Hand-over after the visit to the car-body paint shop.

They need a seven-axis painting robot that stands on the booth floor. It sprays bodies inside and out, so it reaches in through door openings. The present arms keep their hoses outside, where they drip on fresh paint.

**What it must do**
- Reach 3,050 mm from the waist axis to the wrist's centre.
- Carry a 15 kg atomiser, with its centre of mass up to 150 mm ahead of the flange and 50 mm off its axis.
- Turn at least 130° either way at the waist.
- Move main axes at 90°/s and wrist axes at 270°/s, each alone.
- Point the atomiser 100° away from straight ahead, and turn each wrist axis one and a half turns either way.
- Take a 60 mm bundle of paint hoses to the atomiser, with none loose near the work.
- With the wrist straight, everything in the 450 mm behind its centre must pass a 300 × 300 mm opening.
- Repeat within ±0.5 mm at the flange.

**What it meets**
- Floor plate: eight M20 threads at (±194, ±175) and (±120, ±217) mm.
- Atomiser: 128 mm register, six M6 on a 110 mm circle, one 6 mm dowel.
- Supply: 200 V three-phase, 3 kW on average; compressed air at 6 bar. The control cabinet stands outside.
- The booth's hoist allows 700 kg.

**Surroundings:** solvent vapour, Zone 1, IEC 60079 series; overspray and thinner; 5 to 40 °C; two shifts.

**Business:** 300 a year. A premium product: uptime counts before price, though price is compared.

We build it as any robot maker would, with machining, gear cutting, grinding, sheet metal, printing, painting and assembly, and with foundries, forges, moulders, heat treaters and drive and bearing makers to buy from.

The designer's answer:

**Where to spend seven axes**

The worst case for the main joints is the arm stretched level with the atomiser on it. For the waist it is the same arm at full speed. For the wrist it is the atomiser held sideways.

Three axes go to the wrist and one to the waist, so three are left for reach. Two equal links after a 500 mm shoulder offset would be 1,275 mm each. With the wrist 1,500 mm from the shoulder, their elbow stands √(1275² − 750²) = 1,031 mm out, and rolling the upper arm only swings that elbow sideways. Three parallel joints with links of 950, 600 and 1,000 mm stand about 865 mm out at the same distance, and can change shape while the atomiser stays put. I take those: 500 + 950 + 600 + 1,000 = 3,050 mm. The short link lies beside the arm, so lower arm and forearm share the plane of the waist axis.

**Holding the arm up**

My mass estimates give about 3,500 N m at J2, 1,420 at J3 and 600 at J4. With gearing at 85%:

- J1: 14.3 N m × 140 × 0.85 = 1,700 N m. The stretched arm has about 1,200 kg m², so at 2.5 times that torque it reaches 100°/s in half a second.
- J2: 28.4 × 171 × 0.85 = 4,130 N m. That holds the arm without a balancer, which would be one more thing to clean and seal.
- J3: the motor gives 1,880 N m, but the reducer is rated at 1,470. This is my thinnest margin.
- J4: 6.36 × 160 × 0.85 = 865 N m.

All four use bought cycloidal reducers with their own main bearings. J1, J3 and J4 are hollow, with the motor beside the axis and a 4:1 gear pair, because the cables must pass through the centre. J2 can be solid with its motor in line, since a duct leads the cables round to the arm's far side. J1's peak torque passes through J2's bearings as tilt, and the supplier must confirm that rating.

Base and turret are ductile iron, where weight loads no arm joint and stiffness is cheap. The housings from the lower arm on are A356, heat-treated to T6. Iron would weigh 2.6 times as much, and J3 has no room for it. At its waist the lower arm is 202 mm deep with 9 mm walls. Counting only 200 mm of wall on each edge, J2's full peak gives 10,300 N m / (0.193 m × 200 × 9 mm²) = 30 MPa, against 165 MPa yield. Fatigue at bosses and hatch edges still has to be worked out.

The joint screws are harder on aluminium. An M16 at 100 kN would press its bare head into the casting with 470 MPa, so each stands on a 40 mm hardened washer, which makes it 98 MPa. Fifteen on a 210 mm circle slip at 15 × 100 kN × 0.15 × 0.105 m = 23,600 N m.

At 300 a year the housings are sand castings. Dies for parts this large would not pay back, and welded boxes would bring long seams to seal and clean. Casting asks for 1.2° of draft, cores that can be supported and emptied through the hatches, and 3 mm of stock on machined faces.

**Hoses through a turning wrist**

A wrist with one right-angle bend joint would fold the whole bundle at one place. Two oblique joints share the turn. At 45° each they reach only 90°, which fails; at 60° they reach 120°. The bore is 70 mm for the 60 mm bundle. Two cast bends, one screwed into each wrist body, keep hoses off the gears. Their middle radius is only 45 mm, so the bundle's inside bends round 15 mm. If that is below the hoses' least bend radius, the bends must grow; hose life needs a test too.

Motors on the wrist bodies would need cables that survive several turns. I put all three in the forearm root, each 0.6 kW with a 10:1 gearhead, and run three shafts forward to ring gears of 112, 96 and 84 teeth. Nested sleeves and 120° bevel pairs carry J6 and J7 onward. The rated torques are 101, 87 and 76 N m. The atomiser asks at most 150 N × 0.365 m = 55 N m at J5, with perhaps 20 more for the wrist itself, 40 at J6 and 7.5 at J7.

Play decides the wrist's gear quality. Ring gears and pinions are case-hardened and their teeth ground. Each pinion sits in a cartridge whose seat is 0.2 mm off centre, and is turned until the mesh has 0.06 mm. At J5 that is 0.06 / 84 rad, or 2.5 arcmin. Shims set the bevels. This costs bench time on every wrist, which I accept.

Up to the forearm the hoses run outside, on brackets for which the castings have machined seats. About 530 mm behind the wrist's centre they enter the forearm's side through a printed nylon elbow, and an aluminium tube leads them past the shafts. Plain nylon can charge and spark, so the elbow is printed in a static-dissipative grade and earthed by its four screws. With 10⁹ ohms at most and about 20 pF, it loses a charge within 0.1 s. Tube, bush and back plate are all aluminium, so their press fits hold from cold to warm.

**Keeping vapour out and cables alive**

Seven flameproof motor housings would be heavy, four of them far out on the arm. The castings enclose the motors anyway, so I make them one chamber held above booth pressure. Air enters at the shoulder motor's dome and the forearm, and leaves behind the base. Power from the cabinet comes on only after a proven purge. A battery for the encoders would stay live without one, so they count turns by small gears instead, up to 4,096. The most that a motor makes is 12 × 46.7 = 560, at J7 with all three wrist axes turned from end to end. Covers close on FKM gaskets squeezed from 1.2 to 1.0 mm; towards the booth, the joints have PTFE or PTFE-faced lip seals. The hose bore counts as booth air and is sealed off from the chamber.

One loom crosses each main joint along its axis between two clamps, and its cable is rated for ±360° of twist a metre. J1 has 444 mm free, or 347° a metre as clamped. At J2 and J4 the loom is clamped pre-twisted, so that it is free of twist at mid-range: 102.5° over about 305 mm and 65° over about 201 mm, or 336 and 323° a metre. There is little in reserve.

J1 has a hard stop with crush buffers. Each absorbs 65 kN × 46 mm = 2,990 J, against an estimated 1,820 J in the moving arm. With the motor still pushing at its peak, 19 kN, it folds 1,820 J / 46 kN = 40 mm. The other axes rely on the controller's limits. For J2 to J4 I make these safety-rated, or one fault could swing the arm into someone: safety-rated encoders report to two channels in the cabinet, and either one cuts the drives and drops the brakes. How far the arm runs on after that has to be measured.

**Building and servicing it**

The turret with its reducer goes onto the base first, then shoulder drive, lower arm and duct, link, forearm root, wrist motors, shafts and tube. The wrist is built and shimmed on a bench, then slides on; its dowels enter before the splines do. The loom is laid as the arm grows. Hatches reach each clamp, and plugged ports outside take grease.

**Against the brief**

- Reach: met, 3,050 mm.
- Payload of 15 kg: to be tested. By estimated masses every axis holds it on rated torque, but J3 is at 97% of its reducer and the hose sleeve will add to that, so castings, filled hoses and sleeve must be weighed before release. The 50 N m left carry 5 kg at 1 m; beyond that J3 needs a larger reducer.
- Waist: met, ±150°.
- Speeds: met for each axis alone and for a moment, 100 to 110°/s and 300 to 360°/s. The 90 and 270°/s asked take at most 2,565 of 3,000 rpm and 2,800 of 6,000. The controller slows moves that would overheat or overspeed a motor.
- Pointing and turns: met, 120° and two turns either way.
- Hose bundle: not met. From the forearm to the flange it runs inside, through a 70 mm bore; hose life to be tested. Behind that the hoses are still outside, where they can drip, and their brackets are yet to be designed. A closed, conductive sleeve must enclose them; how it bends at the joints, and drains when the forearm points down, has to be worked out.
- Opening: met, about 255 × 255 mm.
- Repeatability: to be tested. Wrist gearing gives about 0.28 mm of total play at the flange; gearheads and arm come on top. One arcmin at J1 alone is 0.9 mm at full reach, so the reducers' lost motion must be agreed with their maker.
- Floor and atomiser interfaces: met, eight 22 mm holes over the M20 threads; 128 mm register, six M6 and a 6 mm dowel hole on 110 mm.
- Mass: about 600 kg by estimate, under the hoist's 700, but spreader and hoist rings count too; all must be weighed before the first lift.
- 200 V: met. Air at 6 bar: regulated down to 3 bar for the purge and 0.03 bar to hold; the regulators' inlet rating must be confirmed. The 3 kW average: to be tested on the customer's cycle, since peaks are well above it.
- Zone 1: to be tested and certified. Nothing in the chamber is live without a purge, and the elbow can't hold a charge.
- Thinner, overspray, temperature and two-shift life: to be tested. The duct's seal matters most, as it must follow a track up to 2 mm off centre. FKM swells in ketones and esters, so the customer must name the thinner; with these in it, the cover gaskets must change to FFKM.
- 300 a year: the processes suit it. Uptime: not shown; service intervals and repair times have to be worked out. Price: not costed.

**Drips still to be designed out**

The model that follows doesn't have the hose sleeve and its brackets. They hold up release, because drips spoil fresh paint.

design.py (build123d, millimetres) builds the pieces and their assembly, and ends with product, the parts list, where each made piece names the folder of its shop programs. Its other words: bodies: what moves as one, the first standing still; joins: how the copies of a body hold; joints: a tree, each at 0 in the pose drawn; loops: pins that close a linkage; couples: gears, screws, belts and cables; cables: drawn only; order: each copy with the way it comes from, and how far; show: about six seconds of the product at work; stands: false if it is held, hung or bolted down; mounted: what a wall, door or bench holds; part_of: the larger machine; yearly: how many are made in a year; spec: the ratings, loads, sizes and flows of such a product; drives: what moves each axis; tools: tool points with their payload. Part 1 of 5:

FILE: design.py
"""Seven-axis explosion-protected painting robot: reach 3050, payload 15 kg, hollow three-roll wrist."""

import functools
import math
from bisect import bisect
from collections import defaultdict, namedtuple
from itertools import accumulate

from build123d import *


# ---------------------------------------------------------------- axes
SHOULDER_OUT, SHOULDER_UP = 500, 510
LOWER_ARM, LINK, FOREARM, FOREARM_RISE = 950, 600, 995, 100
WRIST_BEND, WRIST_STEP, FLANGE_OUT = 60, 115, 126
WAIST_POSE, SHOULDER_POSE, ELBOW_POSE, BEND_POSE, ROLL_POSE = 4, -27.5, 7, 73.5, -12

# Base and turret: x forward, z up. Arms: x along the arm, z along the joint axes toward the short link.
AT_BASE = Rot(0, 0, 180)
AT_TURRET = AT_BASE * Rot(0, 0, WAIST_POSE)
SHOULDER = Pos(SHOULDER_OUT, 0, SHOULDER_UP) * Rot(-90, 0, 0)
AT_SHOULDER = AT_TURRET * SHOULDER
AT_ARM = AT_SHOULDER * Rot(0, 0, SHOULDER_POSE - 90)
AT_LINK = AT_ARM * Pos(LOWER_ARM, 0, 0) * Rot(0, 0, ELBOW_POSE + 90)
AT_ROOT = AT_LINK * Pos(LINK, 0, 0) * Rot(0, 0, BEND_POSE)
# Forearm and wrist: z along the roll axis, x toward the underside.
ALONG = Location(Plane((0, -FOREARM_RISE, 0), x_dir=(0, 1, 0), z_dir=(1, 0, 0)))
WRIST = ALONG * Pos(0, 0, FOREARM)
AT_ALONG, AT_WRIST = AT_ROOT * ALONG, AT_ROOT * WRIST
OBLIQUE = Rot(0, WRIST_BEND, 0)
NOSE = Pos(0, 0, WRIST_STEP) * Rot(0, -WRIST_BEND, 0)
AT_ROLL = AT_WRIST * Rot(0, 0, ROLL_POSE)
AT_KNUCKLE = AT_ROLL * OBLIQUE
AT_NOSE = AT_KNUCKLE * NOSE
FLIP = Rot(180, 0, 0)

UP, ORIGIN = Vector(0, 0, 1), Location()

# ---------------------------------------------------------------- castings
# An outline is a list of circles (x, y, r), anticlockwise, joined by tangents; a negative r is a hollow.
# A row is (x, y0, y1, z0, z1, fullness, height of the widest line).
# The A356 castings that carry load go out to a heat treater for T6 before they are machined (540 C, quenched, aged at 155 C): yield 165 MPa.
STOCK, PLATE, LAND = 3, 5, 18
GASKET_SHEET, GASKET = 1.2, 1  # as cut, and as squeezed by 17%
PILOT_PLAY, HUB_PLAY, ROLLER_PLAY, GROUND_PLAY, SPIGOT_PLAY, GLUE_PLAY, PRESS, RUN = 0.05, 0.06, 0.02, 0.01, 0.08, 0.2, 0.1, 0.05
DRAFT = math.tan(math.radians(1.2))

FOOT = [(158, 183, 66), (0, 628, -400), (-158, 183, 66), (-158, -183, 66), (0, -628, -400), (158, -183, 66), (710, 0, -500)]
FOOT_TOP, BASE_TOP, BASE_R, BASE_WALL, BASE_CEILING, LID_SEAT = 32, 226, 192, 13, 157, 12
ANCHORS = [(sx * x, sy * y) for x, y in ((194, 175), (120, 217)) for sx in (1, -1) for sy in (1, -1)]
BOX, BOX_BACK, BOX_MIDDLE = [(-140, 125, 20), (-264, 125, 20), (-264, -125, 20), (-140, -125, 20)], -279, 118
DATUM = (225, 156)  # the bare pad on the foot's front edge
RIB_FOOT, RIB_HEAD = (238, 14, 25), (208, 10, 192)  # reach, half width, height
# The floor round the J1 reducer falls away from the seal to a gutter, which drains by three holes on the far side
GUTTER, DRAIN_D, DRAIN_WAYS = 179, 14, (255, 278, 301)
# The J1 stop: the turret's dog meets a buffer 1.4 degrees past the range. It folds at 65 kN over 46, which is 2990 J. The stretched arm with its
# payload and the motor's rotor bring 1820 J at full speed; with the motor still at peak torque they stop in 40, and load the dog with 130 MPa
STOP_WAY, STOP_R, STOP_UP, STOP_SPLAY, STOP_BACK, BUFFER = -32, 224, 250, 15, 40, (40, 66)
DOG = [(STOP_R - 3, 0, 24), (185, 15, 6), (185, -15, 6)]

TURRET_FACE, TURRET_SKIRT, TURRET_BOTTOM, TURRET_RIM, TURRET_WALL = 268, 248, 283, 555, 11
TURRET_LOW = [(20, 42, 175), (-72, 42, 175), (-72, -24, 175), (20, -24, 175)]
TURRET = [(25, 55, 175), (-85, 55, 175), (-85, -35, 175), (25, -35, 175)]
TURRET_ARM = [(x, y0, y1, z0, z1, 4, SHOULDER_UP) for x, y0, y1, z0, z1 in [
    (10, 20, 200, 328, 540), (110, 60, 240, 334, 542), (200, 122, 272, 352, 551), (300, 136, 312, 392, 596), (450, 138, 334, 414, 608)]]
# Two gussets in the tub lead the side walls of the turret's arm down to the floor over the J1 reducer
GUSSETS, GUSSET_ROOT, GUSSET_FILLET = [Pos(180, 126, 0) * Rot(0, 0, 205), Pos(68, 214, 0) * Rot(0, 0, 240)], 12, 4
GUSSET_FOOT, GUSSET_HEAD = (110, 7, 320), (20, 5, 540)  # reach, half width, height
SHOULDER_SEAM, SHOULDER_RING, SHOULDER_R, BARREL_END = 130, 198, 178, 352
HUMP = [(563, -247, 181, -197, 213, 3), (600, -240, 120, -190, 204, 2.75), (638, -231, 48, -178, 188, 2.8), (670, -222, -14, -148, 166, 3.2), (687, -208, -52, -112, 144, 3.2), (693, -188, -80, -80, 118, 3.2)]
HUMP_ROOM = [(540, -241, 178, -191, 208, 3), (563, -239, 166, -189, 205, 3), (598, -233, 108, -183, 197, 2.75), (634, -224, 40, -171, 181, 2.8), (665, -215, -20, -142, 160, 3.2), (681, -203, -57, -108, 139, 3.2), (686, -186, -82, -78, 116, 3.2)]
DOME = [(z, -r, r, -r, r, n) for z, r, n in [(350, 128, 2), (385, 126.5, 2.02), (440, 120, 2.2), (495, 102, 2.6), (522, 86, 3), (532, 70, 3.2)]]
DOME_FLANGE = [(0, 0, 140)]
DOME_ROOM = [(z, -r, r, -r, r, n) for z, r, n in [(345, 121, 2), (385, 119, 2.02), (440, 112, 2.15), (492, 95, 2.6), (516, 81, 3), (524, 66, 3.2)]]
PORT = (-SHOULDER_OUT, 55)  # where the harness leaves the turret for the duct
DUCT = [(0, 4, 156), (*PORT, 100)]
DUCT_SEAT, DUCT_TRACK_END, DUCT_FLOOR, DUCT_RIM, CAP_END = -222, -242, -268, -344, -398

ARM_PARTING, ARM_FAR, ARM_WALL = 40, -264, 9
ARM = [(x, y0, y1, z0, z1, (2.7, 4.4), ARM_PARTING) for x, y0, y1, z0, z1 in [
    (30, -108, 132, -204, 92), (160, -82, 142, -190, 92), (280, -62, 148, -178, 90), (420, -54, 148, -170, 86), (540, -58, 147, -162, 96),
    (660, -76, 143, -154, 132), (760, -102, 140, -142, 190), (840, -120, 138, -126, 238), (930, -128, 136, -112, 258)]]
JOINT_FACE, HEAD_R, HEAD_FAR = 298, 166, -172
ARM_HATCH, ARM_HATCH_Z = [(305, 48, 76), (348, 48, 76)], 100
HEAD_HATCH = [(0, 0, 118), (-100, 0, 104)]
ARM_PADS, ARM_PAD_FACE = [(330, -70), (648, -38)], 152
ARM_BOSS, ARM_BOSS_FACE = [(ARM_PADS[1][0] + x, 96, 20) for x in (-20, 20)], -166

LINK_FACE, LINK_RING, LINK_BACK, LINK_RIM, LINK_BOSS_FACE, LINK_WALL = 301, 386, 442, 454, 458, 8
BEND_R, LINK_GATE = 145, (90, 18)
LINK_BODY = [(0, 0, 152), (270, -410, -300), (455, -30, 77), (LINK, 0, 58), (455, 30, 77), (270, 410, -300)]
ELBOW_COVER = [(0, 0, 149), (165, -50, 38), (165, 50, 38)]
BEND_COVER = [(LINK, 0, 55), (462, 42, 58), (425, 42, 34), (425, -42, 34), (462, -42, 58)]
LINK_BOSSES = [(x, y) for x in (215, 377) for y in (-96, 96)]
LINK_SWELL = [(385, -50, 76), (385, 50, 76)]
BELLY, BELLY_END = [(345, -52, 64), (345, 52, 64), (262, 42, 64), (262, -42, 64)], 222

ROOT_END, ROOT_FAR, ROOT_WALL = 290, -122, 7
ROOT = [(320, -202, 20), (320, -12, 20), (-10, 0, 112), (-122, 0, 110), (-196, -80, 42), (75, -92, 130)]
ROOT_HATCH = [(-100, 0, 104), (80, -72, 84)]
ROOT_NECK, ROOT_RING = [(0, 0, 139), (-62, 0, 108)], [(0, 0, 141)]
# height, the outline that the root's own runs into, and the share of its own that is left
ROOT_LEVELS = [(ROOT_FAR - STOCK, ROOT_HATCH, 0), (-115, ROOT_HATCH, 0.22), (-107, ROOT_HATCH, 0.56), (-88, ROOT_HATCH, 0.82), (-50, ROOT_HATCH, 0.95), (0, ROOT_NECK, 1),
               (70, ROOT_NECK, 0.98), (100, ROOT_NECK, 0.93), (112, ROOT_NECK, 0.8), (121, ROOT_NECK, 0.52), (145, ROOT_NECK, 0.22), (190, ROOT_NECK, 0.05), (245, ROOT_NECK, 0), (JOINT_FACE + STOCK, ROOT_RING, 0)]
ROOT_FLANGE = [(102, 106, 17), (-70, 106, 17), (-94, 74, 30), (-94, -56, 30), (-70, -106, 17), (102, -106, 17)]
ROOT_MOUTH = [(78, 83, 11), (-101, 86, 8), (-101, -28, 8), (-85, -86, 8), (78, -83, 11)]
ROOT_PADS, ROOT_PAD_FACE = [(192, -52), (198, 56)], -224
MOTOR_PLATE = 12
TUBE_START, TUBE_END, TUBE_WALL = ROOT_END + MOTOR_PLATE, 737, 6
TUBE = [(x, y0, y1, z0, z1, n, 0) for x, y0, y1, z0, z1, n in [
    (310, -212, 0, -92, 94, 5), (390, -212, -14, -84, 87, 5), (470, -216, -28, -81, 82, 5), (600, -220, -36, -80, 80, 5), (730, -218, -38, -82, 82, 5)]]
TUBE_FLARE = [(x, y0, y1, -half, half, 6, 0) for x, y0, y1, half in [(308, -152, -20, 121), (400, -176, -36, 102), (530, -198, -56, 74)]]
TUBE_LOBES = {-1: 608, 1: 664}  # where the far and the near lobe begin
TUBE_BOSSES, TUBE_BOSS_FACE = [(x, y) for x in (505, 577, 649) for y in (-198, -66)], 86
BOSS_THREAD, TUBE_BOSS_FOOT = 14, 63  # the bosses go on inside, so that their holes are blind
TUBE_PAD, TUBE_PAD_FACE = (590, 42), -223
# The paint hoses enter the forearm's far side by an elbow, and a tube leads them past the shafts to the wrist
HOSE_MOUTH, HOSE_BEND, HOSE_SEAT, HOSE_TUBE, HOSE_SOCKET = 465, 70, -103, 75, 12
HOSE_START = HOSE_MOUTH + HOSE_BEND
# Their bore is booth air. The tube's turned ends shut it off from the purged chamber: one is pressed into the wrist's bush, the other slides
# into an O-ring in the elbow, which it squeezes by 20% in a groove filled to 79%
HOSE_END, HOSE_END_LONG, ELBOW_SOCKET, HOSE_CORD, HOSE_GROOVE, HOSE_RING_AT = 74, 22, 20, 4, (3.2, 5), 10.5
HOSE_AT = Pos(HOSE_MOUTH, -FOREARM_RISE, HOSE_SEAT) * FLIP
HOSE_WINDOW = [(0, 0, 46), (HOSE_BEND + ELBOW_SOCKET - 2, -41, 5), (HOSE_BEND + ELBOW_SOCKET - 2, 41, 5)]
LOBE = (-76, 61)
COLLAR = [(0, 0, 112), (*LOBE, 46), (LOBE[0], -LOBE[1], 46)]
COLLAR_BACK, COLLAR_SHOULDER, BAND_BACK, ROLL_BACK, ROLL_R, ROLL_MOUTH = -242, -166, -138, -111, 104, 75
NOSE_R, NOSE_END, NOSE_SEAM, NOSE_RING = 77, 84, 86, 104

# ---------------------------------------------------------------- drives
# Motors, reducers, slim lip seals and the purge unit's blocks are built to the robot maker's order: they have the sizes of their class, not of one catalogue
# A motor has its flange's face at z = 0 and its shaft along +z.
Motor = namedtuple("Motor", "frame length pilot pcd bolt flange shaft out plug kw torque top_rpm grams")
J1_MOTOR = Motor(130, 240, 110, 145, 8, 12, 22, 40, 23, 3.0, 14.3, 3000, 12600)
J2_MOTOR = Motor(176, 200, 114.3, 200, 12, 18, 35, 70, 40, 4.4, 28.4, 3000, 21500)
J3_MOTOR = Motor(100, 290, 95, 115, 8, 12, 19, 40, 23, 2.9, 13.8, 3000, 11800)  # the level arm with its payload, 1400 N m, takes 75% of its rated torque
J4_MOTOR = Motor(100, 216, 95, 115, 8, 12, 19, 40, 23, 2.0, 6.36, 5000, 6900)
WRIST_MOTOR = Motor(60, 150, 50, 70, 4, 7, 14, 30, 16, 0.6, 1.91, 6000, 2200)
KEYS = {14: (5, 5, 3), 19: (6, 6, 3.5), 22: (6, 6, 3.5), 35: (10, 8, 5)}  # DIN 6885: width, height, depth in the shaft
KEY_GRIP = 0.02  # a shaft's keyway is P9
GEAR_EFFICIENCY = 0.85
BRAKE_LONG, ENCODER_LONG, ENCODER_PLUG, SOCKET, PLUG_HIGH, PLUG_OUT = 32, 26, 23, 8, 18, 26

# A hollow cycloidal reducer has the back of its case's flange at z = 0 and its carrier toward +z.
Hollow = namedtuple("Hollow", "d flange pcd bolt spigot body length carrier carrier_pcd sleeve hub module ratio torque kg outlet")
WAIST = Hollow(347, 24, 322, 12, 290, 298, 86, 272, 236, 76, 128, 2.5, 35, 1960, 50, 120)
ELBOW = Hollow(270, 20, 252, 10, 226, 234, 66, 212, 192, 60, 112, 2, 40, 1470, 23, 240)
CENTRE_TEETH, PINION_TEETH, PINION_WIDE = 80, 20, 20
PINION_BACK, PINION_KEY = 4, 32  # a pinion's hub runs back to the motor shaft's shoulder; at the peaks of J1 and J3 its key bears 50 and 44 MPa
SPIGOT, GEAR_FRONT, GEAR_BACK, GEAR_FLOOR, MOTOR_SEAT, SLEEVE_END, SLEEVE_SUNK = 10, -20, -36, -45, -58, -66, 12
CORD, CORD_DEEP, CORD_WIDE = 3, 2.5, 4  # O-rings and their grooves: squeezed by 17%, filled to 71%
CARRIER_ANGLES = [group + 17 * k for group in (60, 180, 300) for k in range(-2, 3)]
OUTLET_D, OUTLET_RING, CARRIER_RING = 8, 10, 257  # the grease's way through a carrier and its O-ring; the O-ring under the J1 carrier's rim
# The shoulder's solid reducer, along the J2 axis.
J2_D, J2_BODY, J2_SPIGOT, J2_CARRIER, J2_PCD, J2_CARRIER_PCD, J2_RATIO = 332, 288, 284, 260, 312, 210, 171
J2_OUT, J2_FLANGE, J2_SEAT, J2_MOTOR_SEAT, J2_OUTLET = 62, 152, 178, 238, 240

# The wrist, along J5 from where J6 crosses it. Bearings and seals are (bore, outside, width).
BORE, BUSH_D, BUSH_PRESS = 70, 82, 0.06  # hose bush and hose tube are aluminium like the back plate, and H7/s6 in their seats
# A hose guide is a bend with a flange, whose rim is piloted on three sides in a bore that is cut with the next bearing's seat; a dowel clocks it.
GUIDE_OD, GUIDE_WALL, GUIDE_BEND, GUIDE_LEG, GUIDE_SEAT, GUIDE_PILOT, GUIDE_FEET = 73, 2.2, 45, 34, -8, 103, (-80, 0, 80)
MAIN_BEARING, OUTER_BEARING, INNER_BEARING, IDLER_BEARING, FLANGE_BEARING, PINION_BEARING = (150, 180, 13), (120, 136, 8), (90, 106, 8), (100, 116, 8), (110, 135, 12), (17, 35, 14)
MAIN_SEAL, FLANGE_SEAL, DUCT_SEAL, GUIDE_SEAL, BUSH_SEAL = (160, 178, 7), (118, 134, 7), (250, 280, 15), (GUIDE_OD, 78, 5), (94, 106, 6)
# The duct has no bearing in the arm, so its seal follows the turret's give on long lips; its heel stands clear of the track
DUCT_OFFSET, DUCT_HEEL = 2, 3
TRACK_WALL, RETAINER_PILOT, RETAINER_LIP, GUIDE_SEAL_GRIP = 5, 202, 2, 0.25
HUB_END, OUTER_FRONT, INNER_FRONT, IDLER_SEAT, IDLER_COLLAR = -152, -100, -60, 80, 4
WRIST_MODULE, WRIST_PINION, RING_WIDE, GEARHEAD_RATIO, GEARHEAD_LONG = 1.5, 18, 12, 10, 72
Train = namedtuple("Train", "teeth front side")  # the ring gear's teeth and front face, and its pinion's place to the side
TRAINS = {5: Train(112, -176, LOBE[1]), 6: Train(96, -191, -LOBE[1]), 7: Train(84, -206, 0)}
BUSH_FRONT = TRAINS[7].front - RING_WIDE - 1
CARTRIDGE_BACK, CARTRIDGE_END, CARTRIDGE_D, CARTRIDGE_NOSE, TAIL_START, TAIL_END = -276, -284, 42, 40, -280, -304
# A cartridge's seat is ground off centre: a quarter turn either way moves its pinion 0.2 into or out of mesh. A nut then clamps it to the
# back plate with 15 kN, which keeps its flange down up to 330 N m; J5's peak asks 220.
ECCENTRIC, CARTRIDGE_NUT = 0.2, (40, 46)  # thread, flats
RING_PILOT, BAND_BORE, NUT_PITCH, NUT_HIGH = 3, 196, 1.5, 6
# A drive shaft is clamped and keyed to its gearhead, and splined to its pinion: at J5's peak, 41 N m, the spline's flanks bear 17 MPa.
SHAFT_D, SHAFT_TUBE, SHAFT_WALL, SHAFT_KEY, SHAFT_START, SHAFT_COLLAR = 14, 20, 4, 20, ROOT_END + 5, (36, 22)
SPLINE_MODULE, SPLINE_TEETH, SPLINE_LONG = 0.8, 19, 14
SHAFT_LONG = FOREARM + TAIL_END + SPLINE_LONG + 2 - SHAFT_START
Bevel = namedtuple("Bevel", "teeth inner outer")  # straight teeth, module 3, pitch cone 60 degrees; radii of the tips
SMALL_BEVEL, LARGE_BEVEL = Bevel(32, 41, 49.2), Bevel(42, 53, 64.2)
BEVEL_CONE, BEVEL_PRESSURE, BEVEL_ADDENDUM, BEVEL_FLANK_FOOT = 90 - WRIST_BEND / 2, 25, 0.75, 0.7
# The wrist's ring gears and pinions go out to a gear grinder after hardening, who holds them by their ground pilots. Their flanks are drawn as ground
# What is taken off each tooth. Each of their meshes is set to 0.06, which bears 0.08 of run-out; teeth (0.02), pilot (0.005) and bearing (0.025) bring 0.05.
# The bevels are lapped in pairs and shimmed to 0.02. In all, J5, J6 and J7 have 2.5, 4 and 6 arcmin of play.
BACKLASH, SPUR_BACKLASH, BEVEL_BACKLASH, SPLINE_BACKLASH = 0.1, 0.03, 0.01, 0.01
# Shims are picked from 0.3 to 0.8, to measure. The last one in each stack of inner rings makes it longer than its room by NIP, whatever the
# first has to be for its bevel. Outer rings, which are up to 0.1 under their width, stand PROUD of their seats, so that their retainers clamp them.
# A shim between the two bearings of each sleeve, and of the idler, preloads the pair by NIP against the shoulders at its outer rings
SHIM, NIP, PROUD = 0.5, 0.02, 0.2
SHIM_ROOM = SHIM - NIP

# ---------------------------------------------------------------- fasteners
# Every thread is set with anaerobic locker, which also seals the through holes; motor flanges, carriers, motor plate, back plate, pinion cartridges,
# hose bush, J6 retainer, nose ring and the hose elbow's flange are bedded in liquid sealant. Neither film is drawn
# Of two dowels, one is a diamond pin. Its head bears on two lands, square to the line of the pair, so that the holes' distance may be 0.08 off
DIAMOND_PLAY, DIAMOND_LAND, DIAMOND_FLANK = 0.04, 1 / 4, 30  # the head's undersize; a land's share of the diameter; the flanks' angle
DIAMOND_GRIP = 0.02  # the shank's oversize, p6 in an H7 hole
# pitch, clearance hole, head diameter, key
THREADS = {3: (0.5, 3.4, 5.5, 2.5), 4: (0.7, 4.5, 7, 3), 5: (0.8, 5.5, 8.5, 4), 6: (1, 6.6, 10, 5), 8: (1.25, 9, 13, 6), 10: (1.5, 11, 16, 8), 12: (1.75, 13.5, 18, 10), 16: (2, 17.5, 24, 14), 20: (2.5, 22, 30, 17)}


# ---------------------------------------------------------------- shapes
def section(x, y0, y1, z0, z1, n, mid, slope):
    """The outline across X at x. n: 2 an ellipse, 6 nearly square; both halves lean in from mid by the draft."""
    y, half, halves = (y0 + y1) / 2, (y1 - y0) / 2, []
    for high, power in zip((z1 - mid, z0 - mid), n):
        lean = slope * abs(high)
        turns = [k * math.pi / 400 for k in range(401)]
        rise = [abs(math.sin(t)) ** (2 / power) if 0 < k < 400 else 0 for k, t in enumerate(turns)]
        fine = [Vector(x, y + (half - lean * r) * math.copysign(abs(math.cos(t)) ** (2 / power), math.cos(t)), mid + high * r) for t, r in zip(turns, rise)]
        run = [0, *accumulate((b - a).length for a, b in zip(fine, fine[1:]))]
        spots = [(bisect(run, s := run[-1] * k / 16) - 1, s) for k in range(1, 16)]
        points = [fine[0], *(fine[i] + (fine[i + 1] - fine[i]) * ((s - run[i]) / (run[i + 1] - run[i])) for i, s in spots), fine[-1]]
        ways = [Vector(0, -lean, way * high).normalized() * (run[-1] / 16) for way in (1, -1)]
        halves.append(Edge.make_spline(points, ways, parameters=list(range(17)), scale=False))
    return Wire(halves)


def even(rows, steps, count=20):
    """Rows of numbers at even steps, on curves that pass through the given ones and never overshoot them."""
    rates = [[(v - u) / h for u, v in zip(a, b)] for a, b, h in zip(rows, rows[1:], steps)]
    slopes = [rates[0], *([2 * p * q / (p + q) if p * q > 0 else 0 for p, q in zip(a, b)] for a, b in zip(rates, rates[1:])), rates[-1]]
    for i in range(count):
        s, k = i * sum(steps) / (count - 1), 0
        while k < len(steps) - 1 and s > steps[k]:
            s, k = s - steps[k], k + 1
        t, h = s / steps[k], steps[k]
        yield [(1 + 2 * t) * (1 - t) ** 2 * a + t * (1 - t) ** 2 * h * p + t * t * (3 - 2 * t) * b + t * t * (t - 1) * h * q for a, b, p, q in zip(rows[k], rows[k + 1], slopes[k], slopes[k + 1])]


UPRIGHT = Plane((0, 0, 0), x_dir=(0, 0, 1), z_dir=(0, 1, 0))  # rows become (z, x0, x1, y0, y1)


def body(rows, wall=0, upright=False):
    """A smooth solid through rows; with wall, the room inside it."""
    near = [(rows[max(k - 1, 0)], rows[min(k + 1, len(rows) - 1)]) for k in range(len(rows))]
    rows = [(r[0], *(r[i] + wall * math.hypot(1, (b[i] - a[i]) / (b[0] - a[0])) * (1 if i % 2 else -1) for i in range(1, 5)), *r[5:]) for r, (a, b) in zip(rows, near)]
    rows = [(*r[:5], *(r[5] if isinstance(r[5], tuple) else (r[5], r[5])), r[6] if len(r) > 6 else (r[3] + r[4]) / 2) for r in rows]
    steps = [math.hypot(b[0] - a[0], max(abs(v - u) for u, v in zip(a[1:5], b[1:5]))) for a, b in zip(rows, rows[1:])]
    return Solid.make_loft([(UPRIGHT if upright else Plane.XY) * section(*r[:5], r[5:7], r[7], 0 if upright else DRAFT) for r in even(rows, steps)])


def flowing(own, levels, wall=0, rays=60):
    """A smooth solid along Z whose outline runs from its own into others; with wall, the room inside it."""
    def radii(circles):
        reach = [max(x * math.cos(math.radians(a)) + y * math.sin(math.radians(a)) + r for x, y, r in circles) - wall for a in range(360)]
        return [min(reach[(a + b) % 360] / math.cos(math.radians(b)) for b in range(-85, 86)) for a in range(0, 360, 360 // rays)]

    mine = radii(own)
    rows = [(z - wall * max(-1, min(1, z / 100)), *(b + (a - b) * share for a, b in zip(mine, radii(other)))) for z, other, share in levels]
    rows = [(b[0], *map(min, a[1:], b[1:])) if wall and b[0] > 0 else b for a, b in zip(rows[:1] + rows, rows)]  # the wall stays whole where the body widens
    steps = [math.hypot(b[0] - a[0], max(abs(v - u) for u, v in zip(a[1:], b[1:]))) for a, b in zip(rows, rows[1:])]
    loops = [[Vector(r, 0, z).rotate(Axis.Z, 360 * k / rays) for k, r in enumerate(rs)] for z, *rs in even(rows, steps, 30)]
    return Solid.make_loft([Wire([Edge.make_spline(loop[-3:] + loop[:-3], periodic=True, parameters=list(range(rays + 1)))]) for loop in loops])


def outline(circles, grow=0, z=0):
    """The closed wire round circles, set out by grow."""
    rounds = [(Vector(x, y, z), r + grow) for x, y, r in circles]
    if len(rounds) == 1:
        return Wire.make_circle(rounds[0][1], Plane(rounds[0][0]))
    normals, parts = [], []
    for (a, ra), (b, rb) in zip(rounds, rounds[1:] + rounds[:1]):
        normals.append((b - a).normalized().rotate(Axis.Z, -math.degrees(math.acos((ra - rb) / (b - a).length))))
    for k, (a, r) in enumerate(rounds):
        (b, rb), come, go = rounds[(k + 1) % len(rounds)], normals[k - 1], normals[k]
        swing = math.degrees(math.atan2(come.cross(go).Z, come.dot(go))) % math.copysign(360, r)
        parts += [Edge.make_three_point_arc(a + come * r, a + come.rotate(Axis.Z, swing / 2) * r, a + go * r), Edge.make_line(a + go * r, b + go * rb)]
    return Wire(parts)


def mound(circles, root, tip, grow=0, edge=0, slope=DRAFT, heel=0):
    """A drafted pad that has the outline at its tip and widens toward its root; edge rounds the tip, and heel the root."""
    with BuildPart() as pad:
        add(Solid.make_loft([outline(circles, grow + slope * abs(tip - root), root), outline(circles, grow, tip)], ruled=True))
        if edge:
            fillet(pad.edges().group_by(Axis.Z)[-1 if tip > root else 0], edge)
        if heel:
            fillet(pad.edges().group_by(Axis.Z)[0 if tip > root else -1], heel)
    return pad.part


def turned(*corners):
    """A solid of revolution about Z through corners (r, z); a third number is a radius there, or if negative a chamfer."""
    with BuildPart() as solid:
        with BuildSketch(Plane.XZ) as profile:
            add(Face(Wire.make_polygon([c[:2] for c in corners])))
            for r, z, size in (c for c in corners if len(c) == 3):
                corner = profile.vertices().sort_by_distance((r, z, 0))[0]
                fillet(corner, size) if size > 0 else chamfer(corner, -size)
        revolve(axis=Axis.Z)
    return solid.part


def blended(a, b, radius):
    """Two bodies run together, with a fillet along their seam."""
    with BuildPart() as both:
        add(a)
        add(b)
        fillet(both.edges(Select.NEW), radius)
    return both.part


def facing(x, y, z, way):
    """A place at a point, whose z looks along way."""
    return Location(Plane((x, y, z), x_dir=(0, 1, 0) if way[0] else (1, 0, 0), z_dir=way))


def radial(angle, r, z):
    """A place on a round face about Z, looking outward."""
    return Rot(0, 0, angle) * facing(r, 0, z, (1, 0, 0))


def level(z, up=True):
    return Pos(0, 0, z) if up else Pos(0, 0, z) * FLIP


def slot(length, r, across=False):
    return [(0, s * length / 2, r) if across else (s * length / 2, 0, r) for s in (-1, 1)]


def square(side, r):
    return [(x * (side / 2 - r), y * (side / 2 - r), r) for x, y in ((1, 1), (-1, 1), (-1, -1), (1, -1))]


def flipped(circles):
    """The same outline, seen from below."""
    return [(x, -y, r) for x, y, r in circles[::-1]]


def prism(circles, z0, z1, grow=0):
    return Solid.extrude(Face(outline(circles, grow, z0)), (0, 0, z1 - z0))


def rod(d, z0, z1, x=0, y=0):
    return Solid.make_cylinder(d / 2, abs(z1 - z0), Plane((x, y, min(z0, z1))))


def sleeve(bore, outside, z0, z1, edge=0.3):
    return turned((bore / 2, z0, -edge), (outside / 2, z0, -edge), (outside / 2, z1, -edge), (bore / 2, z1, -edge))


def around(pcd, angles, at=ORIGIN):
    """Places on a pitch circle; a number of them stands evenly, half a step off the x axis."""
    angles = [360 * (k + 0.5) / angles for k in range(angles)] if isinstance(angles, int) else angles
    return [at * Rot(0, 0, a) * Pos(pcd / 2, 0, 0) for a in angles]


def spots(points, at=ORIGIN):
    return [at * Pos(x, y, 0) for x, y in points]


def along_rim(circles, count, at=ORIGIN, inset=LAND / 2):
    line = outline(circles, -inset)
    first = line.edges()[0].length / 2 / line.length
    return [at * Pos(line.position_at((first + (k + 0.5) / count) % 1)) for k in range(count)]


# ---------------------------------------------------------------- machined features
# Each is cut from the part in hand and noted in MACHINED, from which the programs are written.
Feature = namedtuple("Feature", "kind at size depth more")
MACHINED = []


def machine(kind, places, size, depth, cutter, **more):
    MACHINED.extend(Feature(kind, at, size, depth, more) for at in places)
    add([at * cutter for at in places], mode=Mode.SUBTRACT, clean=False)


def face_off(at, circles, height=STOCK + 1, grow=8):
    """Takes the stock off a face that stands free."""
    machine("face", [at], [(x, y, r + grow) for x, y, r in circles], height, prism(circles, 0, height, grow))


def pocket(at, circles, height, grow=0):
    machine("pocket", [at], [(x, y, r + grow) for x, y, r in circles], height, prism(circles, 0, height, grow))


def bore(at, d, height, mouth=0, ground=False):
    """A round seat with its floor at the place; mouth is the height of its lead-in chamfer."""
    lead = [(d / 2, mouth - 0.8), (d / 2 + 0.8, mouth), (0, mouth)] if mouth else [(d / 2, height), (0, height)]
    machine("pocket", [at], [(0, 0, d / 2)], height, turned((0, 0), (d / 2, 0), *lead), mouth=mouth, ground=ground)


def seat(at, d, depth, ground=False):
    """A bore with a lead-in, sunk into the machined face at the place."""
    bore(at * Pos(0, 0, -depth), d, depth, depth, ground)


def spigot(at, d, outside, height, ground=False, lead=True):
    top = [(d / 2 - 0.8, height), (d / 2, height - 0.8)] if lead else [(d / 2, height)]
    machine("spigot", [at], d, height, turned((d / 2, 0), (outside / 2, 0), (outside / 2, height), *top), outside=outside, ground=ground, lead=lead)


def groove(z, d, wide):
    machine("groove", [level(z)], d, wide, turned((d / 2, 0), (d / 2 + 2, 0), (d / 2 + 2, wide), (d / 2, wide)))


def point_of(d, angle=140):
    return d / 2 / math.tan(math.radians(angle / 2))


def drill(places, d, depth, countersink=0, in_jig=False):
    """A jig's drills have a point of 118 degrees; countersunk holes are always made in one."""
    mouth = [(countersink / 2, 0), (d / 2, (d - countersink) / 2)] if countersink else [(d / 2, 0)]
    point = point_of(d, 118 if countersink or in_jig else 140)
    machine("drill", places, d, depth, turned((0, 0), *mouth, (d / 2, -depth), (0, -depth - point)), countersink=countersink)


def zero_mark(*places):
    machine("mark", places, MARK_D, MARK_DEEP, turned((0, 0), (MARK_D / 2, 0), (MARK_D / 2, -MARK_DEEP), (0, -MARK_DEEP - point_of(MARK_D, 118))))


def ream(places, d, depth):
    pilot = d - 0.2
    machine("ream", places, d, depth, turned((0, 0), (d / 2, 0), (d / 2, -depth), (0, -depth - point_of(d, 118))), pilot=pilot)


def ream_on_mill(places, d, depth):
    pilot, drilled = d - 0.2, depth + 2
    machine("ream", places, d, depth, turned((0, 0), (d / 2, 0), (d / 2, -depth), (pilot / 2, -depth), (pilot / 2, -drilled), (0, -drilled - point_of(pilot))), pilot=pilot, drilled=drilled)


def tap(places, m, depth, pitch=None):
    pitch = pitch or THREADS[m][0]
    pilot, drilled = m - pitch, depth + 2 * pitch
    machine("tap", places, m, depth, turned((0, 0), (m / 2, 0), (m / 2, -depth), (pilot / 2, -depth), (pilot / 2, -drilled), (0, -drilled - point_of(pilot))), pitch=pitch, pilot=pilot, drilled=drilled)


def plug_holes(places, depth, thread=12, countersink=0):
    """Ports M10x1, drilled to that depth."""
    mouth = [(countersink / 2 + 2, 2), (5, 5 - countersink / 2)] if countersink else [(5, 2)]
    machine("tap", places, 10, thread, turned((0, 2), *mouth, (5, -thread), (4.5, -thread), (4.5, -depth), (0, -depth - point_of(9, 118))), pitch=1, pilot=9, drilled=depth, countersink=countersink)


def spot_face(places, d, height):
    machine("sink", places, d, height, rod(d, 0, height))


class Bolts(namedtuple("Bolts", "m length grip places kind washer", defaults=["Screw", (0, 0, 0)])):
    """Screws of one size. Each place is the mouth of a tapped hole, with z toward the head. A washer is (bore, outside, thickness)."""

    def on(self, at):
        return self._replace(places=[at * p for p in self.places])

    @property
    def heads(self):
        return [p * Pos(0, 0, self.grip) for p in self.places]

    @property
    def deep(self):
        return self.length - self.grip - self.washer[2] + math.ceil(1.5 * THREADS[self.m][0])


def tap_for(bolts, through=0):
    tap(bolts.places, bolts.m, through + 2 * THREADS[bolts.m][0] if through else bolts.deep)


def clear_for(bolts, sunk=0, from_behind=False):
    """Clearance holes, with a spot face or counterbore of that height."""
    _, hole, head, _ = THREADS[bolts.m]
    if sunk:
        spot_face(bolts.heads, max(math.ceil(head * 1.1), bolts.washer[1] + 1), sunk)
    drill([p * FLIP for p in bolts.places] if from_behind else bolts.heads, hole, bolts.grip + 0.5)


def pierce(places, d, depth):
    """Plain holes of a bought or laser-cut piece."""
    add([at * rod(d, -depth, 0) for at in places], mode=Mode.SUBTRACT)


def flank_point(module, teeth, backlash, r, side, tooth):
    """A point on an involute tooth of 20 degrees; tooth 0 is on the x axis."""
    angle = math.radians(20)
    roll = math.acos(min(module * teeth / 2 * math.cos(angle) / r, 1))
    half = (math.pi / 2 - backlash / module) / teeth + math.tan(angle) - angle - math.tan(roll) + roll
    return Vector(r, 0).rotate(Axis.Z, 360 * tooth / teeth + side * math.degrees(half))


def gear_outline(module, teeth, backlash):
    pitch, flank = module * teeth / 2, functools.partial(flank_point, module, teeth, backlash)
    base, root, tip = pitch * math.cos(math.radians(20)), pitch - 1.25 * module, pitch + module
    start, parts = max(base, root), []
    for k in range(teeth):
        rise, fall = ([flank(r, side, k) for r in (start, (start + pitch) / 2, pitch, (pitch + tip) / 2, tip)] for side in (-1, 1))
        parts += [Edge.make_spline(rise), Edge.make_line(rise[-1], fall[-1]), Edge.make_spline(fall), Edge.make_line(flank(root, 1, k), flank(root, -1, k + 1))]
        if base > root:
            parts += [Edge.make_line(flank(root, -1, k), rise[0]), Edge.make_line(fall[0], flank(root, 1, k))]
    return Wire(parts)


def hob(module, teeth, z0, z1, backlash=BACKLASH):
    gaps = Face(Wire.make_circle(module * (teeth / 2 + 2)), [gear_outline(module, teeth, backlash)])
    machine("hob", [level(z0)], module, z1 - z0, Solid.extrude(gaps, (0, 0, z1 - z0)), teeth=teeth, backlash=backlash)


def spline_socket(z0, z1):
    radii = [SPLINE_MODULE * (SPLINE_TEETH / 2 + k) for k in (-1.2, -0.6, 0, 0.6, 1.2)]
    corners = [flank_point(SPLINE_MODULE, SPLINE_TEETH, -SPLINE_BACKLASH, r, side, k) for k in range(SPLINE_TEETH) for side in (-1, 1) for r in radii[::-side]]
    machine("spline", [level(z0)], corners, z1 - z0, Solid.extrude(Face(Wire.make_polygon(corners)), (0, 0, z1 - z0)))


def bevel_tip(gear, r):
    """The corner (r, z) on the cone of a bevel's tips, whose apex is the origin."""
    cone = math.radians(BEVEL_CONE)
    return r, -r / math.tan(cone + math.atan(2 * BEVEL_ADDENDUM * math.sin(cone) / gear.teeth))


def bevel_gap(gear, distance, side):
    """Flank and half the round root of the gap on the x axis, at a distance from the apex."""
    cone, angle = math.radians(BEVEL_CONE), math.radians(BEVEL_PRESSURE)
    module = 2 * distance * math.sin(cone) / gear.teeth
    curve = distance * math.tan(cone) * math.sin(angle)
    out, rise = Vector(math.sin(cone), 0, -math.cos(cone)), Vector(math.cos(cone), 0, math.sin(cone))
    wide = lambda h: module * math.pi / 4 + BEVEL_BACKLASH / 2 + curve * math.cos(angle) - math.sqrt(curve ** 2 - (h + curve * math.sin(angle)) ** 2)
    low = -BEVEL_FLANK_FOOT * module
    lean = math.asin(math.sin(angle) + low / curve)
    flank = Edge.make_three_point_arc(*(out * distance + rise * h + Vector(0, side * wide(h), 0) for h in (1.1 * BEVEL_ADDENDUM * module, 0, low)))
    return [flank, Edge.make_tangent_arc(flank @ 1, flank % 1, out * distance + rise * (low - wide(low) * (1 - math.sin(lean)) / math.cos(lean)))]


def bevel_teeth(gear, at=ORIGIN, tooth_on_x=False):
    ends = []
    for distance in (gear.inner - 3, gear.outer * 1.25):
        left, right = (bevel_gap(gear, distance, side) for side in (-1, 1))
        ends.append(Wire([*left, *right[::-1], Edge.make_line(right[0] @ 0, left[0] @ 0)]))
    gap = Solid.make_loft(ends, ruled=True)
    machine("bevel", [at * Rot(0, 0, 360 * (k + tooth_on_x / 2) / gear.teeth) for k in range(gear.teeth)], gear, 0, gap)


def lathe(*corners):
    """The turned body of the part in hand."""
    solid = turned(*corners)
    MACHINED.append(Feature("turn", ORIGIN, solid, 0, {}))
    add(solid)


# ---------------------------------------------------------------- where the drives sit, and the screws
J1_AT = Pos(0, 0, TURRET_FACE) * FLIP
J3_AT, J4_AT = Pos(LOWER_ARM, 0, JOINT_FACE), Pos(0, 0, JOINT_FACE)


def motor_seat(unit):
    return Pos(-unit.module * (CENTRE_TEETH + PINION_TEETH) / 2, 0, MOTOR_SEAT)


def motor_bolts(motor):
    return Bolts(motor.bolt, {4: 16, 8: 25, 12: 35}[motor.bolt], motor.flange, around(motor.pcd, 4, FLIP))


def case_bolts(unit):
    return Bolts(unit.bolt, 40 if unit is ELBOW else 45, unit.flange, around(unit.pcd, 12))


def carrier_bolts(unit):
    places = around(unit.carrier_pcd, CARRIER_ANGLES, level(unit.length))
    return Bolts(unit.bolt, 40, 20, places, "Painted screw", (10.5, 20, 2)) if unit is ELBOW else Bolts(unit.bolt, 45, 23, places)


def carrier_outlet(unit):
    return around(unit.carrier_pcd, [unit.outlet], level(unit.length))[0] * Pos(-4, 0, 0)


def gear_bore(unit):
    return unit.sleeve + 16


def gear_bolts(unit):
    return Bolts(6, 25, GEAR_FRONT - GEAR_BACK, around(unit.hub - 18, 6, level(GEAR_FRONT, False)))


def sleeve_bolts(unit):
    return Bolts(5, 12, 5, around(unit.sleeve + 20, 4, level(unit.length - SLEEVE_SUNK)))


def sleeve_seal(unit):
    return unit.sleeve, unit.sleeve + 20, 8


def main_seal(unit):
    return unit.carrier, unit.carrier + 16, 8


J2_CASE_BOLTS = Bolts(10, 35, 19, around(J2_PCD, range(-132, 133, 11), level(J2_SEAT)), "Painted screw")
# Carrier screws on aluminium stand on hardened washers. Preload, pressure on the casting, and slip at a friction of 0.15 against the peak torque:
#   J2 100 kN, 98 MPa, 23600 against 10320 N m.   J3 40 kN, 101 MPa, 8640 against 3675.   J4 25 kN, 114 MPa, 5400 against 2160.
J2_CARRIER_BOLTS = Bolts(16, 55, 23, around(J2_CARRIER_PCD, 15, level(J2_OUT, False)), washer=(17, 40, 6))
J3_CARRIER_BOLTS, J4_CARRIER_BOLTS = carrier_bolts(ELBOW)._replace(washer=(10.5, 25, 4)).on(J4_AT), carrier_bolts(ELBOW).on(Pos(LINK, 0, 0) * J4_AT)  # in the link
J2_CARRIER_OUTLET = around(J2_CARRIER_PCD, [J2_OUTLET], level(J2_OUT))[0] * FLIP
J2_MOTOR_AT = level(J2_MOTOR_SEAT, False)
DOME_BOLTS = Bolts(5, 16, 7, around(268, 16, level(BARREL_END)), "Painted screw")
HUMP_BOLTS = Bolts(6, 20, 11, along_rim(TURRET, 14, level(TURRET_RIM), 8), "Painted screw")
DUCT_BOLTS = Bolts(8, 50, 36, around(122, 6, Pos(*PORT, DUCT_SEAT) * FLIP))
CAP_BOLTS = Bolts(6, 20, 10, along_rim(flipped(DUCT), 16, level(DUCT_RIM, False), 8), "Painted screw")
ANCHOR_SEATS = spots(ANCHORS, level(FOOT_TOP - 2))
STOP_SEATS = [Rot(0, 0, STOP_WAY + side * STOP_SPLAY) * facing(STOP_R, -side * STOP_BACK, STOP_UP, (0, side, 0)) for side in (-1, 1)]
# The duct's dowels are reamed in the set-ups that cut the J2 reducer's seat and the seal track's: they hold the track within 0.2 of the axis.
DUCT_DOWELS, DUCT_SPIGOT = around(122, (0, 180), Pos(*PORT, DUCT_SEAT) * FLIP), (96, 8)
# Grease goes into each gear room, through the reducer and its carrier, and out by a cross hole in the casting on the carrier.
# All ports lie outside the purged chamber: places and drilled depths
GREASE = {1: (radial(180, 248, 305), 94), 2: (SHOULDER * radial(105, 145.5, 215), 40), 3: (Pos(LOWER_ARM, 0, 0) * radial(210, HEAD_R + 1.5, 268), 60), 4: (radial(60, 141, 268), 34)}
Outlet = namedtuple("Outlet", "at deep out")  # the carrier's way; how far the cross hole lies behind it, and how far from there to the outside
GREASE_OUTLETS = {1: Outlet(J1_AT * carrier_outlet(WAIST), 14, 80), 2: Outlet(J2_CARRIER_OUTLET, 12, 75),
                  3: Outlet(J4_AT * carrier_outlet(ELBOW), 9, 75), 4: Outlet(Pos(LINK, 0, 0) * J4_AT * carrier_outlet(ELBOW), 9, 53.5)}
# Level seats with M16 for three swivel hoist rings under a spreader, round the centre of mass of the robot with its arm folded back:
# two ears on the tub's far side and a boss on the barrel, each with 48 free round its axis
HOIST_EARS = [Pos(x, y, SHOULDER_UP + 30) * Rot(0, 0, way) * Pos(TURRET[0][2] + 52, 0, 0) for x, y, way in ((TURRET[1][0], 0, 180), (*TURRET[2][:2], 225))]
HOIST_BOSS, HOIST_SEAT = SHOULDER * radial(270, 144, 270), 48
# Plugged ports for air lines and the leak test
ROOT_PORTS = [facing(-24, -192, 103, (-0.3, -0.8, 0.5)), facing(-40, -171, 119, (-0.2, -0.5, 0.85)), facing(-59, -150, 130, (-0.3, -0.75, 0.6)), radial(264, 143, 220)]
ARM_PORT = facing(-81, 153, 5, (-0.47, 0.83, -0.3))


class Cover(namedtuple("Cover", "circles at count")):
    """A flat cover on a gasket; its place is the machined face."""

    @property
    def bolts(self):
        return Bolts(6, 16, GASKET + PLATE, along_rim(self.circles, self.count, self.at), "Cover screw")


PANEL_AT = facing(BOX_BACK, 0, BOX_MIDDLE, (-1, 0, 0))
COVERS = {
    "Base lid": Cover([(0, 0, 160)], level(LID_SEAT, False), 8),
    "Connector plate": Cover([(104, 72, 24), (-104, 72, 24), (-104, -72, 24), (104, -72, 24)], PANEL_AT, 10),
    "Arm cover": Cover(ARM_HATCH, level(ARM_HATCH_Z), 12),
    "Head cover": Cover(HEAD_HATCH, Pos(LOWER_ARM, 0, HEAD_FAR) * FLIP, 10),
    "Elbow cover": Cover(ELBOW_COVER, level(LINK_RIM), 16),
    "Bend cover": Cover(BEND_COVER, level(LINK_RIM), 12),
    "Root cover": Cover(flipped(ROOT_HATCH), level(ROOT_FAR, False), 10),
}


class Pad(namedtuple("Pad", "length r corner")):
    """A bare steel plate on a boss: a seat for hose brackets, or an axis' zero mark."""

    @property
    def circles(self):
        half = self.r - self.corner
        return [(x * (self.length / 2 + half), y * half, self.corner) for x, y in ((1, 1), (-1, 1), (-1, -1), (1, -1))] if half else slot(self.length, self.r)

    def bolts(self, at):
        return Bolts(5, 10, 3, spots([(-self.length / 2, 0), (self.length / 2, 0)], at), "Pad screw")


LARGE_PAD, SMALL_PAD, ZERO_PAD = Pad(60, 21, 14), Pad(40, 10, 10), Pad(64, 15, 5)
ARM_PAD_PLACES = [facing(x, ARM_PAD_FACE, z, (0, 1, 0)) * Rot(0, 0, 90) for x, z in ARM_PADS]

ROOT_PAD_PLACES = [facing(x, ROOT_PAD_FACE, z, (0, -1, 0)) for x, z in ROOT_PADS]
TUBE_PAD_AT = facing(TUBE_PAD[0], TUBE_PAD_FACE, TUBE_PAD[1], (0, -1, 0))
J2_ZERO_AT = SHOULDER * Rot(0, 0, 13) * facing(SHOULDER_R + 4, 0, SHOULDER_SEAM + 17, (1, 0, 0))
DATUM_AT = facing(DATUM[0] + 15 * DRAFT, DATUM[1], FOOT_TOP / 2, (1, 0, DRAFT))
J4_ZERO_AT = facing(144, 0, 264, (1, 0, 0))
LINK_BLANKS, TUBE_BLANKS = spots(LINK_BOSSES, level(LINK_BOSS_FACE)), spots(TUBE_BOSSES, level(TUBE_BOSS_FACE))

# Harness clamps, on both sides of each joint: a saddle and a cap, whose eye lies along x, CLAMP_HIGH above the seat
# They squeeze a rubber wrap round the bundle, which is 44 across up to the turret and 30 after it. The wrap isn't drawn
CLAMP_HIGH, CLAMP_EAR, CLAMP_EYES, SHORT_POST = 29, 6.5, {"Trunk clamp": 46, "Harness clamp": 32}, 20
DUCT_POST, ROOT_POST = 50, 70  # they hold the bundle deep in shoulder cap and forearm root, which gives it the length to twist on J2 and J4
CLAMP_SLEEVE, CLAMP_COLLAR = (6.3, 8.5), (13, 1.5)  # collared steel sleeves bear the screws' preload
CLAMP_BOLTS = Bolts(6, 45, CLAMP_HIGH + CLAMP_EAR + CLAMP_COLLAR[1], spots([(0, -38), (0, 38)]))
# The two trunk clamps stand on the J1 axis, on angle stays whose feet lie on the base's ceiling and the turret's floor. Only the 444 between them twist.
Stay = namedtuple("Stay", "at high")
BASE_STAY, TURRET_STAY = Stay(level(BASE_CEILING - 2, False), 49), Stay(Rot(0, 0, 90) * level(TURRET_FACE - MOTOR_SEAT + STOCK + 2), 239)
STAY_WEB, STAY_TOE, STAY_HALF, STAY_LIP = CLAMP_HIGH + SHORT_POST, 90, 48, 12
STAY_BOLTS = Bolts(6, 12, PLATE, spots([(STAY_TOE - 12, y) for y in (-30, 30)]))
STAY_PAD = [(x, y * (STAY_HALF - 12), 8) for x, y in ((STAY_TOE - 10, 1), (STAY_WEB + 12, 1), (STAY_WEB + 12, -1), (STAY_TOE - 10, -1))]
ROOT_CLAMP = Rot(0, 0, -48) * Pos(66, 0, JOINT_FACE + MOTOR_SEAT - STOCK) * FLIP
DUCT_CLAMP = Pos(PORT[0] / 2, PORT[1] / 2, DUCT_FLOOR - 18) * Rot(0, 0, math.degrees(math.atan(PORT[1] / PORT[0]))) * FLIP
ARM_CLAMP, LINK_CLAMP = Pos(326, 48, -152), Pos(126, 0, LINK_RING)

FLANGE_BOLTS = Bolts(10, 45, MOTOR_PLATE + 14, spots([(x, y) for x in (-70, 102) for y in (-108, 108)], ALONG * level(ROOT_END)), "Painted screw")
FLANGE_DOWELS = spots([(52, -108), (-24, 108)], ALONG * level(ROOT_END))
BACK_PLATE = COLLAR_BACK + FOREARM - TUBE_END
COLLAR_BOLTS = Bolts(6, 40, BACK_PLATE + 12, around(209, range(-90, 91, 36), level(COLLAR_BACK, False)), "Painted screw")
LOBE_BOLTS = Bolts(6, 50, BACK_PLATE + 22, spots([(LOBE[0] - 27, side * (LOBE[1] + 21)) for side in (-1, 1)], level(COLLAR_BACK - BACK_PLATE)))
COLLAR_DOWELS = around(209, (-72, 72), level(COLLAR_BACK, False))
GEARHEAD_BOLTS = Bolts(5, 16, 6.5, around(52, 4))
J5_RETAINER_BOLTS = Bolts(4, 16, 5 + PROUD, around(188, 12, level(HUB_END + PROUD, False)))
RING_BOLTS = {5: Bolts(4, 40, 31.5, around(143, 12, level(HUB_END, False))),
              6: Bolts(4, 16, 7.5, around(113, 10, level(TRAINS[6].front, False))),
              7: Bolts(4, 16, 7.5, around(81, 10, level(TRAINS[7].front, False)))}
KNUCKLE_END = ROLL_MOUTH - MAIN_BEARING[2]
BEVEL_BOLTS = Bolts(4, 16, 8, around(140, 10, level(KNUCKLE_END, False)))
J6_RETAINER_BOLTS = Bolts(4, 12, 5 + PROUD, around(190, 12, level(ROLL_MOUTH - PROUD)))  # the second body is turned on its bearing to reach those under its nose
NOSE_BOLTS = Bolts(4, 20, 10 + PROUD, around(144, 6, level(NOSE_SEAM - PROUD)))
SPINDLE_END = NOSE_END + 16
TOOL_FLANGE_BOLTS = Bolts(5, 20, 12, around(92, 6, level(SPINDLE_END)))
GUIDE_BOLTS, GUIDE_DOWEL = Bolts(4, 12, 5, around(95, GUIDE_FEET, level(GUIDE_SEAT))), around(95, [14], level(GUIDE_SEAT))
GUIDE_AT, GUIDE_ENDS = OBLIQUE * Rot(0, 0, 180), [ORIGIN, Rot(0, WRIST_BEND + 180, 0)]
HOSE_BOLTS = Bolts(5, 12, 4, spots([(x, y) for x in (-6, HOSE_BEND + 12) for y in (-52, 52)], HOSE_AT))
ROLL_GREASE, COLLAR_GREASE = Pos(-99, 0, -52) * Rot(0, -80, 0), radial(-100, 111.5, -185)  # the collar's is the inlet

# Zero marks: a drilled dot on each side of a joint. They meet at the axis' zero and so find the motor's turn; its encoder gives the rest
MARK_D, MARK_DEEP = 3, 2.5
ZERO = {1: (radial(270, BASE_R, BASE_TOP - 8), radial(270, 185, TURRET_SKIRT + 6)),
        2: (SHOULDER * radial(120, SHOULDER_R + 1, SHOULDER_SEAM + 6), radial(210, SHOULDER_R + 1, SHOULDER_SEAM - 8)),
        3: (J3_AT * radial(300, HEAD_R + 1, -6), radial(210, HEAD_R, LINK_FACE + 6)),
        4: (Pos(LINK, 0, 0) * radial(120, BEND_R + 2.5, LINK_FACE + 6), J4_AT * radial(120, 141.5, -6)),
        5: (radial(270, 108, ROLL_BACK - 6), radial(270, ROLL_R + 1, ROLL_BACK + 4)),
        6: (Pos(0, -94, ROLL_MOUTH + 11), radial(270, 82, ROLL_MOUTH + 14)),
        7: (radial(240, NOSE_R + 2, NOSE_RING - 4), radial(240, NOSE_R, NOSE_RING + 5))}


def pinion_at(axis):
    """Where the shaft of a wrist axis stands, about the forearm's axis."""
    train = TRAINS[axis]
    return Pos(-math.sqrt((WRIST_MODULE * (train.teeth + WRIST_PINION) / 2) ** 2 - train.side ** 2), train.side, 0)


def pinion_way(axis):
    centre = pinion_at(axis).position
    return math.degrees(math.atan2(centre.Y, centre.X))


def cartridge_at(axis):
    """A cartridge in the middle of its setting: x looks away from the ring gear, and the seat's centre lies along y."""
    return pinion_at(axis) * Rot(0, 0, pinion_way(axis))


# On the connector plate (x to the robot's left, y down) and the air bracket
PANEL_FACE = level(GASKET + PLATE)
# The harness ends in three flameproof receptacles. The cabinet's plugs are screwed onto them from outside, so that the plate stays on the robot.
POWER_SOCKETS, ENCODER_SOCKET, OUTLET, RELIEF, EARTH_STUD = [(56, 40), (56, -40)], (-12, 49), (-63, 57), (-95, 36), (84, 0)
POWER_SHELL, ENCODER_SHELL, SHELL_OUT, CONNECTOR_BACK = (50, 60), (40, 46), 34, -24  # thread and flats; length before and behind the plate
AIR_PORTS, FITTING = [(13, -68), (13, -12), (13, 10)], 24  # to the pressure switch; purge air for the dome, and for the forearm
EARTH_BAR_AT, EARTH_BAR = BASE_STAY.at * Pos(-70, 0, 0) * Rot(0, 0, 90), (100, 9, 9)
EARTH_BAR_BOLTS, EARTH_BAR_PAD = Bolts(4, 16, EARTH_BAR[2], spots([(-45, 0), (45, 0)])), slot(90, 8)
EARTH_AT = Pos(*EARTH_STUD, GASKET) * FLIP
BRACKET_SHEET, BRACKET_SIDE, BRACKET_LONG, BRACKET_FOOT, BRACKET_HALF = 4, 146, 176, 52, 94
BRACKET_BOLTS = Bolts(5, 10, BRACKET_SHEET, spots([(103, y) for y in (-60, -16, 60)], PANEL_FACE))
BRACKET_RELIEF = 13  # round the heads of the plate's own screws
BRACKET_RELIEFS = [p * level(BRACKET_SHEET) for p in COVERS["Connector plate"].bolts.heads if p.position.Y > BRACKET_SIDE - BRACKET_FOOT - 6]
EARTH_BOLT, LUG_BARREL = Bolts(5, 8, 2, [ORIGIN]), Pos(14, 0, 12)
BASE_EARTH, LINK_EARTH = Pos(-30, -72, BASE_CEILING + 1) * FLIP, Rot(0, 0, 120) * Pos(90, 0, LINK_RING - 1)
AIR_AT = Location(Plane((BOX_BACK, BRACKET_SIDE, 0), x_dir=(-1, 0, 0), z_dir=(0, 1, 0)))  # x backward, y up
VALVE_AT, SWITCH_AT, REGULATORS = Pos(70, 46, 0), Pos(36, 178, 0), [Pos(84, 128, 0), Pos(147, 128, 0)]
JUNCTION_AT = Pos(150, 54, -BRACKET_SHEET) * Rot(0, 180, 0)
AIR_BOLTS = Bolts(5, 12, BRACKET_SHEET, spots([(0, -14), (0, 14)], FLIP))


# ---------------------------------------------------------------- castings: outer body, cored room, machining
def pad_boss(pad, at, deep=14, edge=1):
    return at * mound(pad.circles, -deep, 0, grow=1, edge=edge, slope=0.2)


def cover_seat(name, height=STOCK + 1, grow=8):
    face_off(COVERS[name].at, COVERS[name].circles, height, grow)
    tap_for(COVERS[name].bolts)


def cover_opening(name, deep):
    return COVERS[name].at * prism(COVERS[name].circles, -deep, 12, -LAND)


def earth_seat(at):
    bore(at * Pos(5, 0, 0), 30, 2)
    tap_for(EARTH_BOLT.on(at))


def pad_seat(at, circles, bolts):
    pocket(at, circles, STOCK + 1, 3)
    tap_for(bolts.on(at))


def gear_room(unit):
    """The cored pocket for a hollow joint's gears, and the way for its sleeve."""
    r = unit.spigot / 2 - STOCK
    with BuildPart() as room:
        add(turned((0, -90), (unit.sleeve / 2 + 4, -90), (unit.sleeve / 2 + 4, GEAR_FLOOR), (r, GEAR_FLOOR, 6), (r, 40), (0, 40)))
        add(rod(unit.module * (PINION_TEETH + 6), -90, -9, motor_seat(unit).position.X))
    return room.part


def drive_seats(unit, motor, at):
    """Seats of a hollow joint's reducer, seal and motor."""
    seat(at, unit.spigot, SPIGOT + 1)
    tap_for(case_bolts(unit).on(at))
    _, outside, wide = sleeve_seal(unit)
    bore(at * level(GEAR_FLOOR - wide), outside, wide + 1)
    motor_at = at * motor_seat(unit) * FLIP
    pocket(motor_at, square(motor.frame + 4, 10.5), STOCK + 1)
    seat(motor_at, motor.pilot, 4)
    tap_for(motor_bolts(motor).on(at * motor_seat(unit)), through=GEAR_FLOOR - MOTOR_SEAT + 1)


def grease_inlet(axis):
    at, depth = GREASE[axis]
    plug_holes([at], depth, 14)


def outlet_port(axis):
    outlet = GREASE_OUTLETS[axis]
    return outlet.at * facing(outlet.out, 0, outlet.deep, (1, 0, 0))


def grease_outlet(axis):
    outlet = GREASE_OUTLETS[axis]
    drill([outlet.at * FLIP], OUTLET_D, outlet.deep, in_jig=True)
    plug_holes([outlet_port(axis)], outlet.out + 2, 14)


@functools.cache
def base_skin():
    with BuildPart() as skin:
        add(mound(FOOT, -STOCK, FOOT_TOP, edge=3))
        add(turned((0, 20), (BASE_R + 13, 20), (BASE_R + 12, FOOT_TOP + 1), (BASE_R + 4.5, FOOT_TOP + 9, 12),
                   (BASE_R + 1.2, RIB_HEAD[2] + 2), (BASE_R - 0.4, RIB_HEAD[2] + 4), (BASE_R - 1, BASE_TOP, 4), (0, BASE_TOP)))
        add(mound(BOX, -STOCK, BASE_TOP - 5, edge=10))
        split(bisect_by=Plane.YZ.offset(BOX_BACK - STOCK))
        add(mound([(DATUM[0] - 10, DATUM[1] + y, 10) for y in (-28, 28)], -STOCK, FOOT_TOP - 1, edge=2))
        with PolarLocations(0, 4, 45):
            add(Solid.make_loft([outline([(BASE_R - 20, 0, half), (reach - half, 0, half)], 0, z) for reach, half, z in (RIB_FOOT, RIB_HEAD)], ruled=True))
        add(Rot(0, 0, 53) * mound([(BASE_R + 6, y, 8) for y in (-10, 10)], 20, 72, edge=2))  # pad beside the front rib
        corners = [(seat * Pos(x, 0, -5)).position for seat, xs in zip(STOP_SEATS, ((-21, 18), (18, -21))) for x in xs]
        add(mound([(p.X, p.Y, 5) for p in corners], 182, STOP_UP + 23, edge=3, slope=0, heel=2))
        add(Rot(0, 0, STOP_WAY) * mound([(BASE_R - 12, 38, 4), (BASE_R - 12, -38, 4), (STOP_R, 0, 18)], 183, BASE_TOP - 4.5, edge=3, heel=2))
    return skin.part
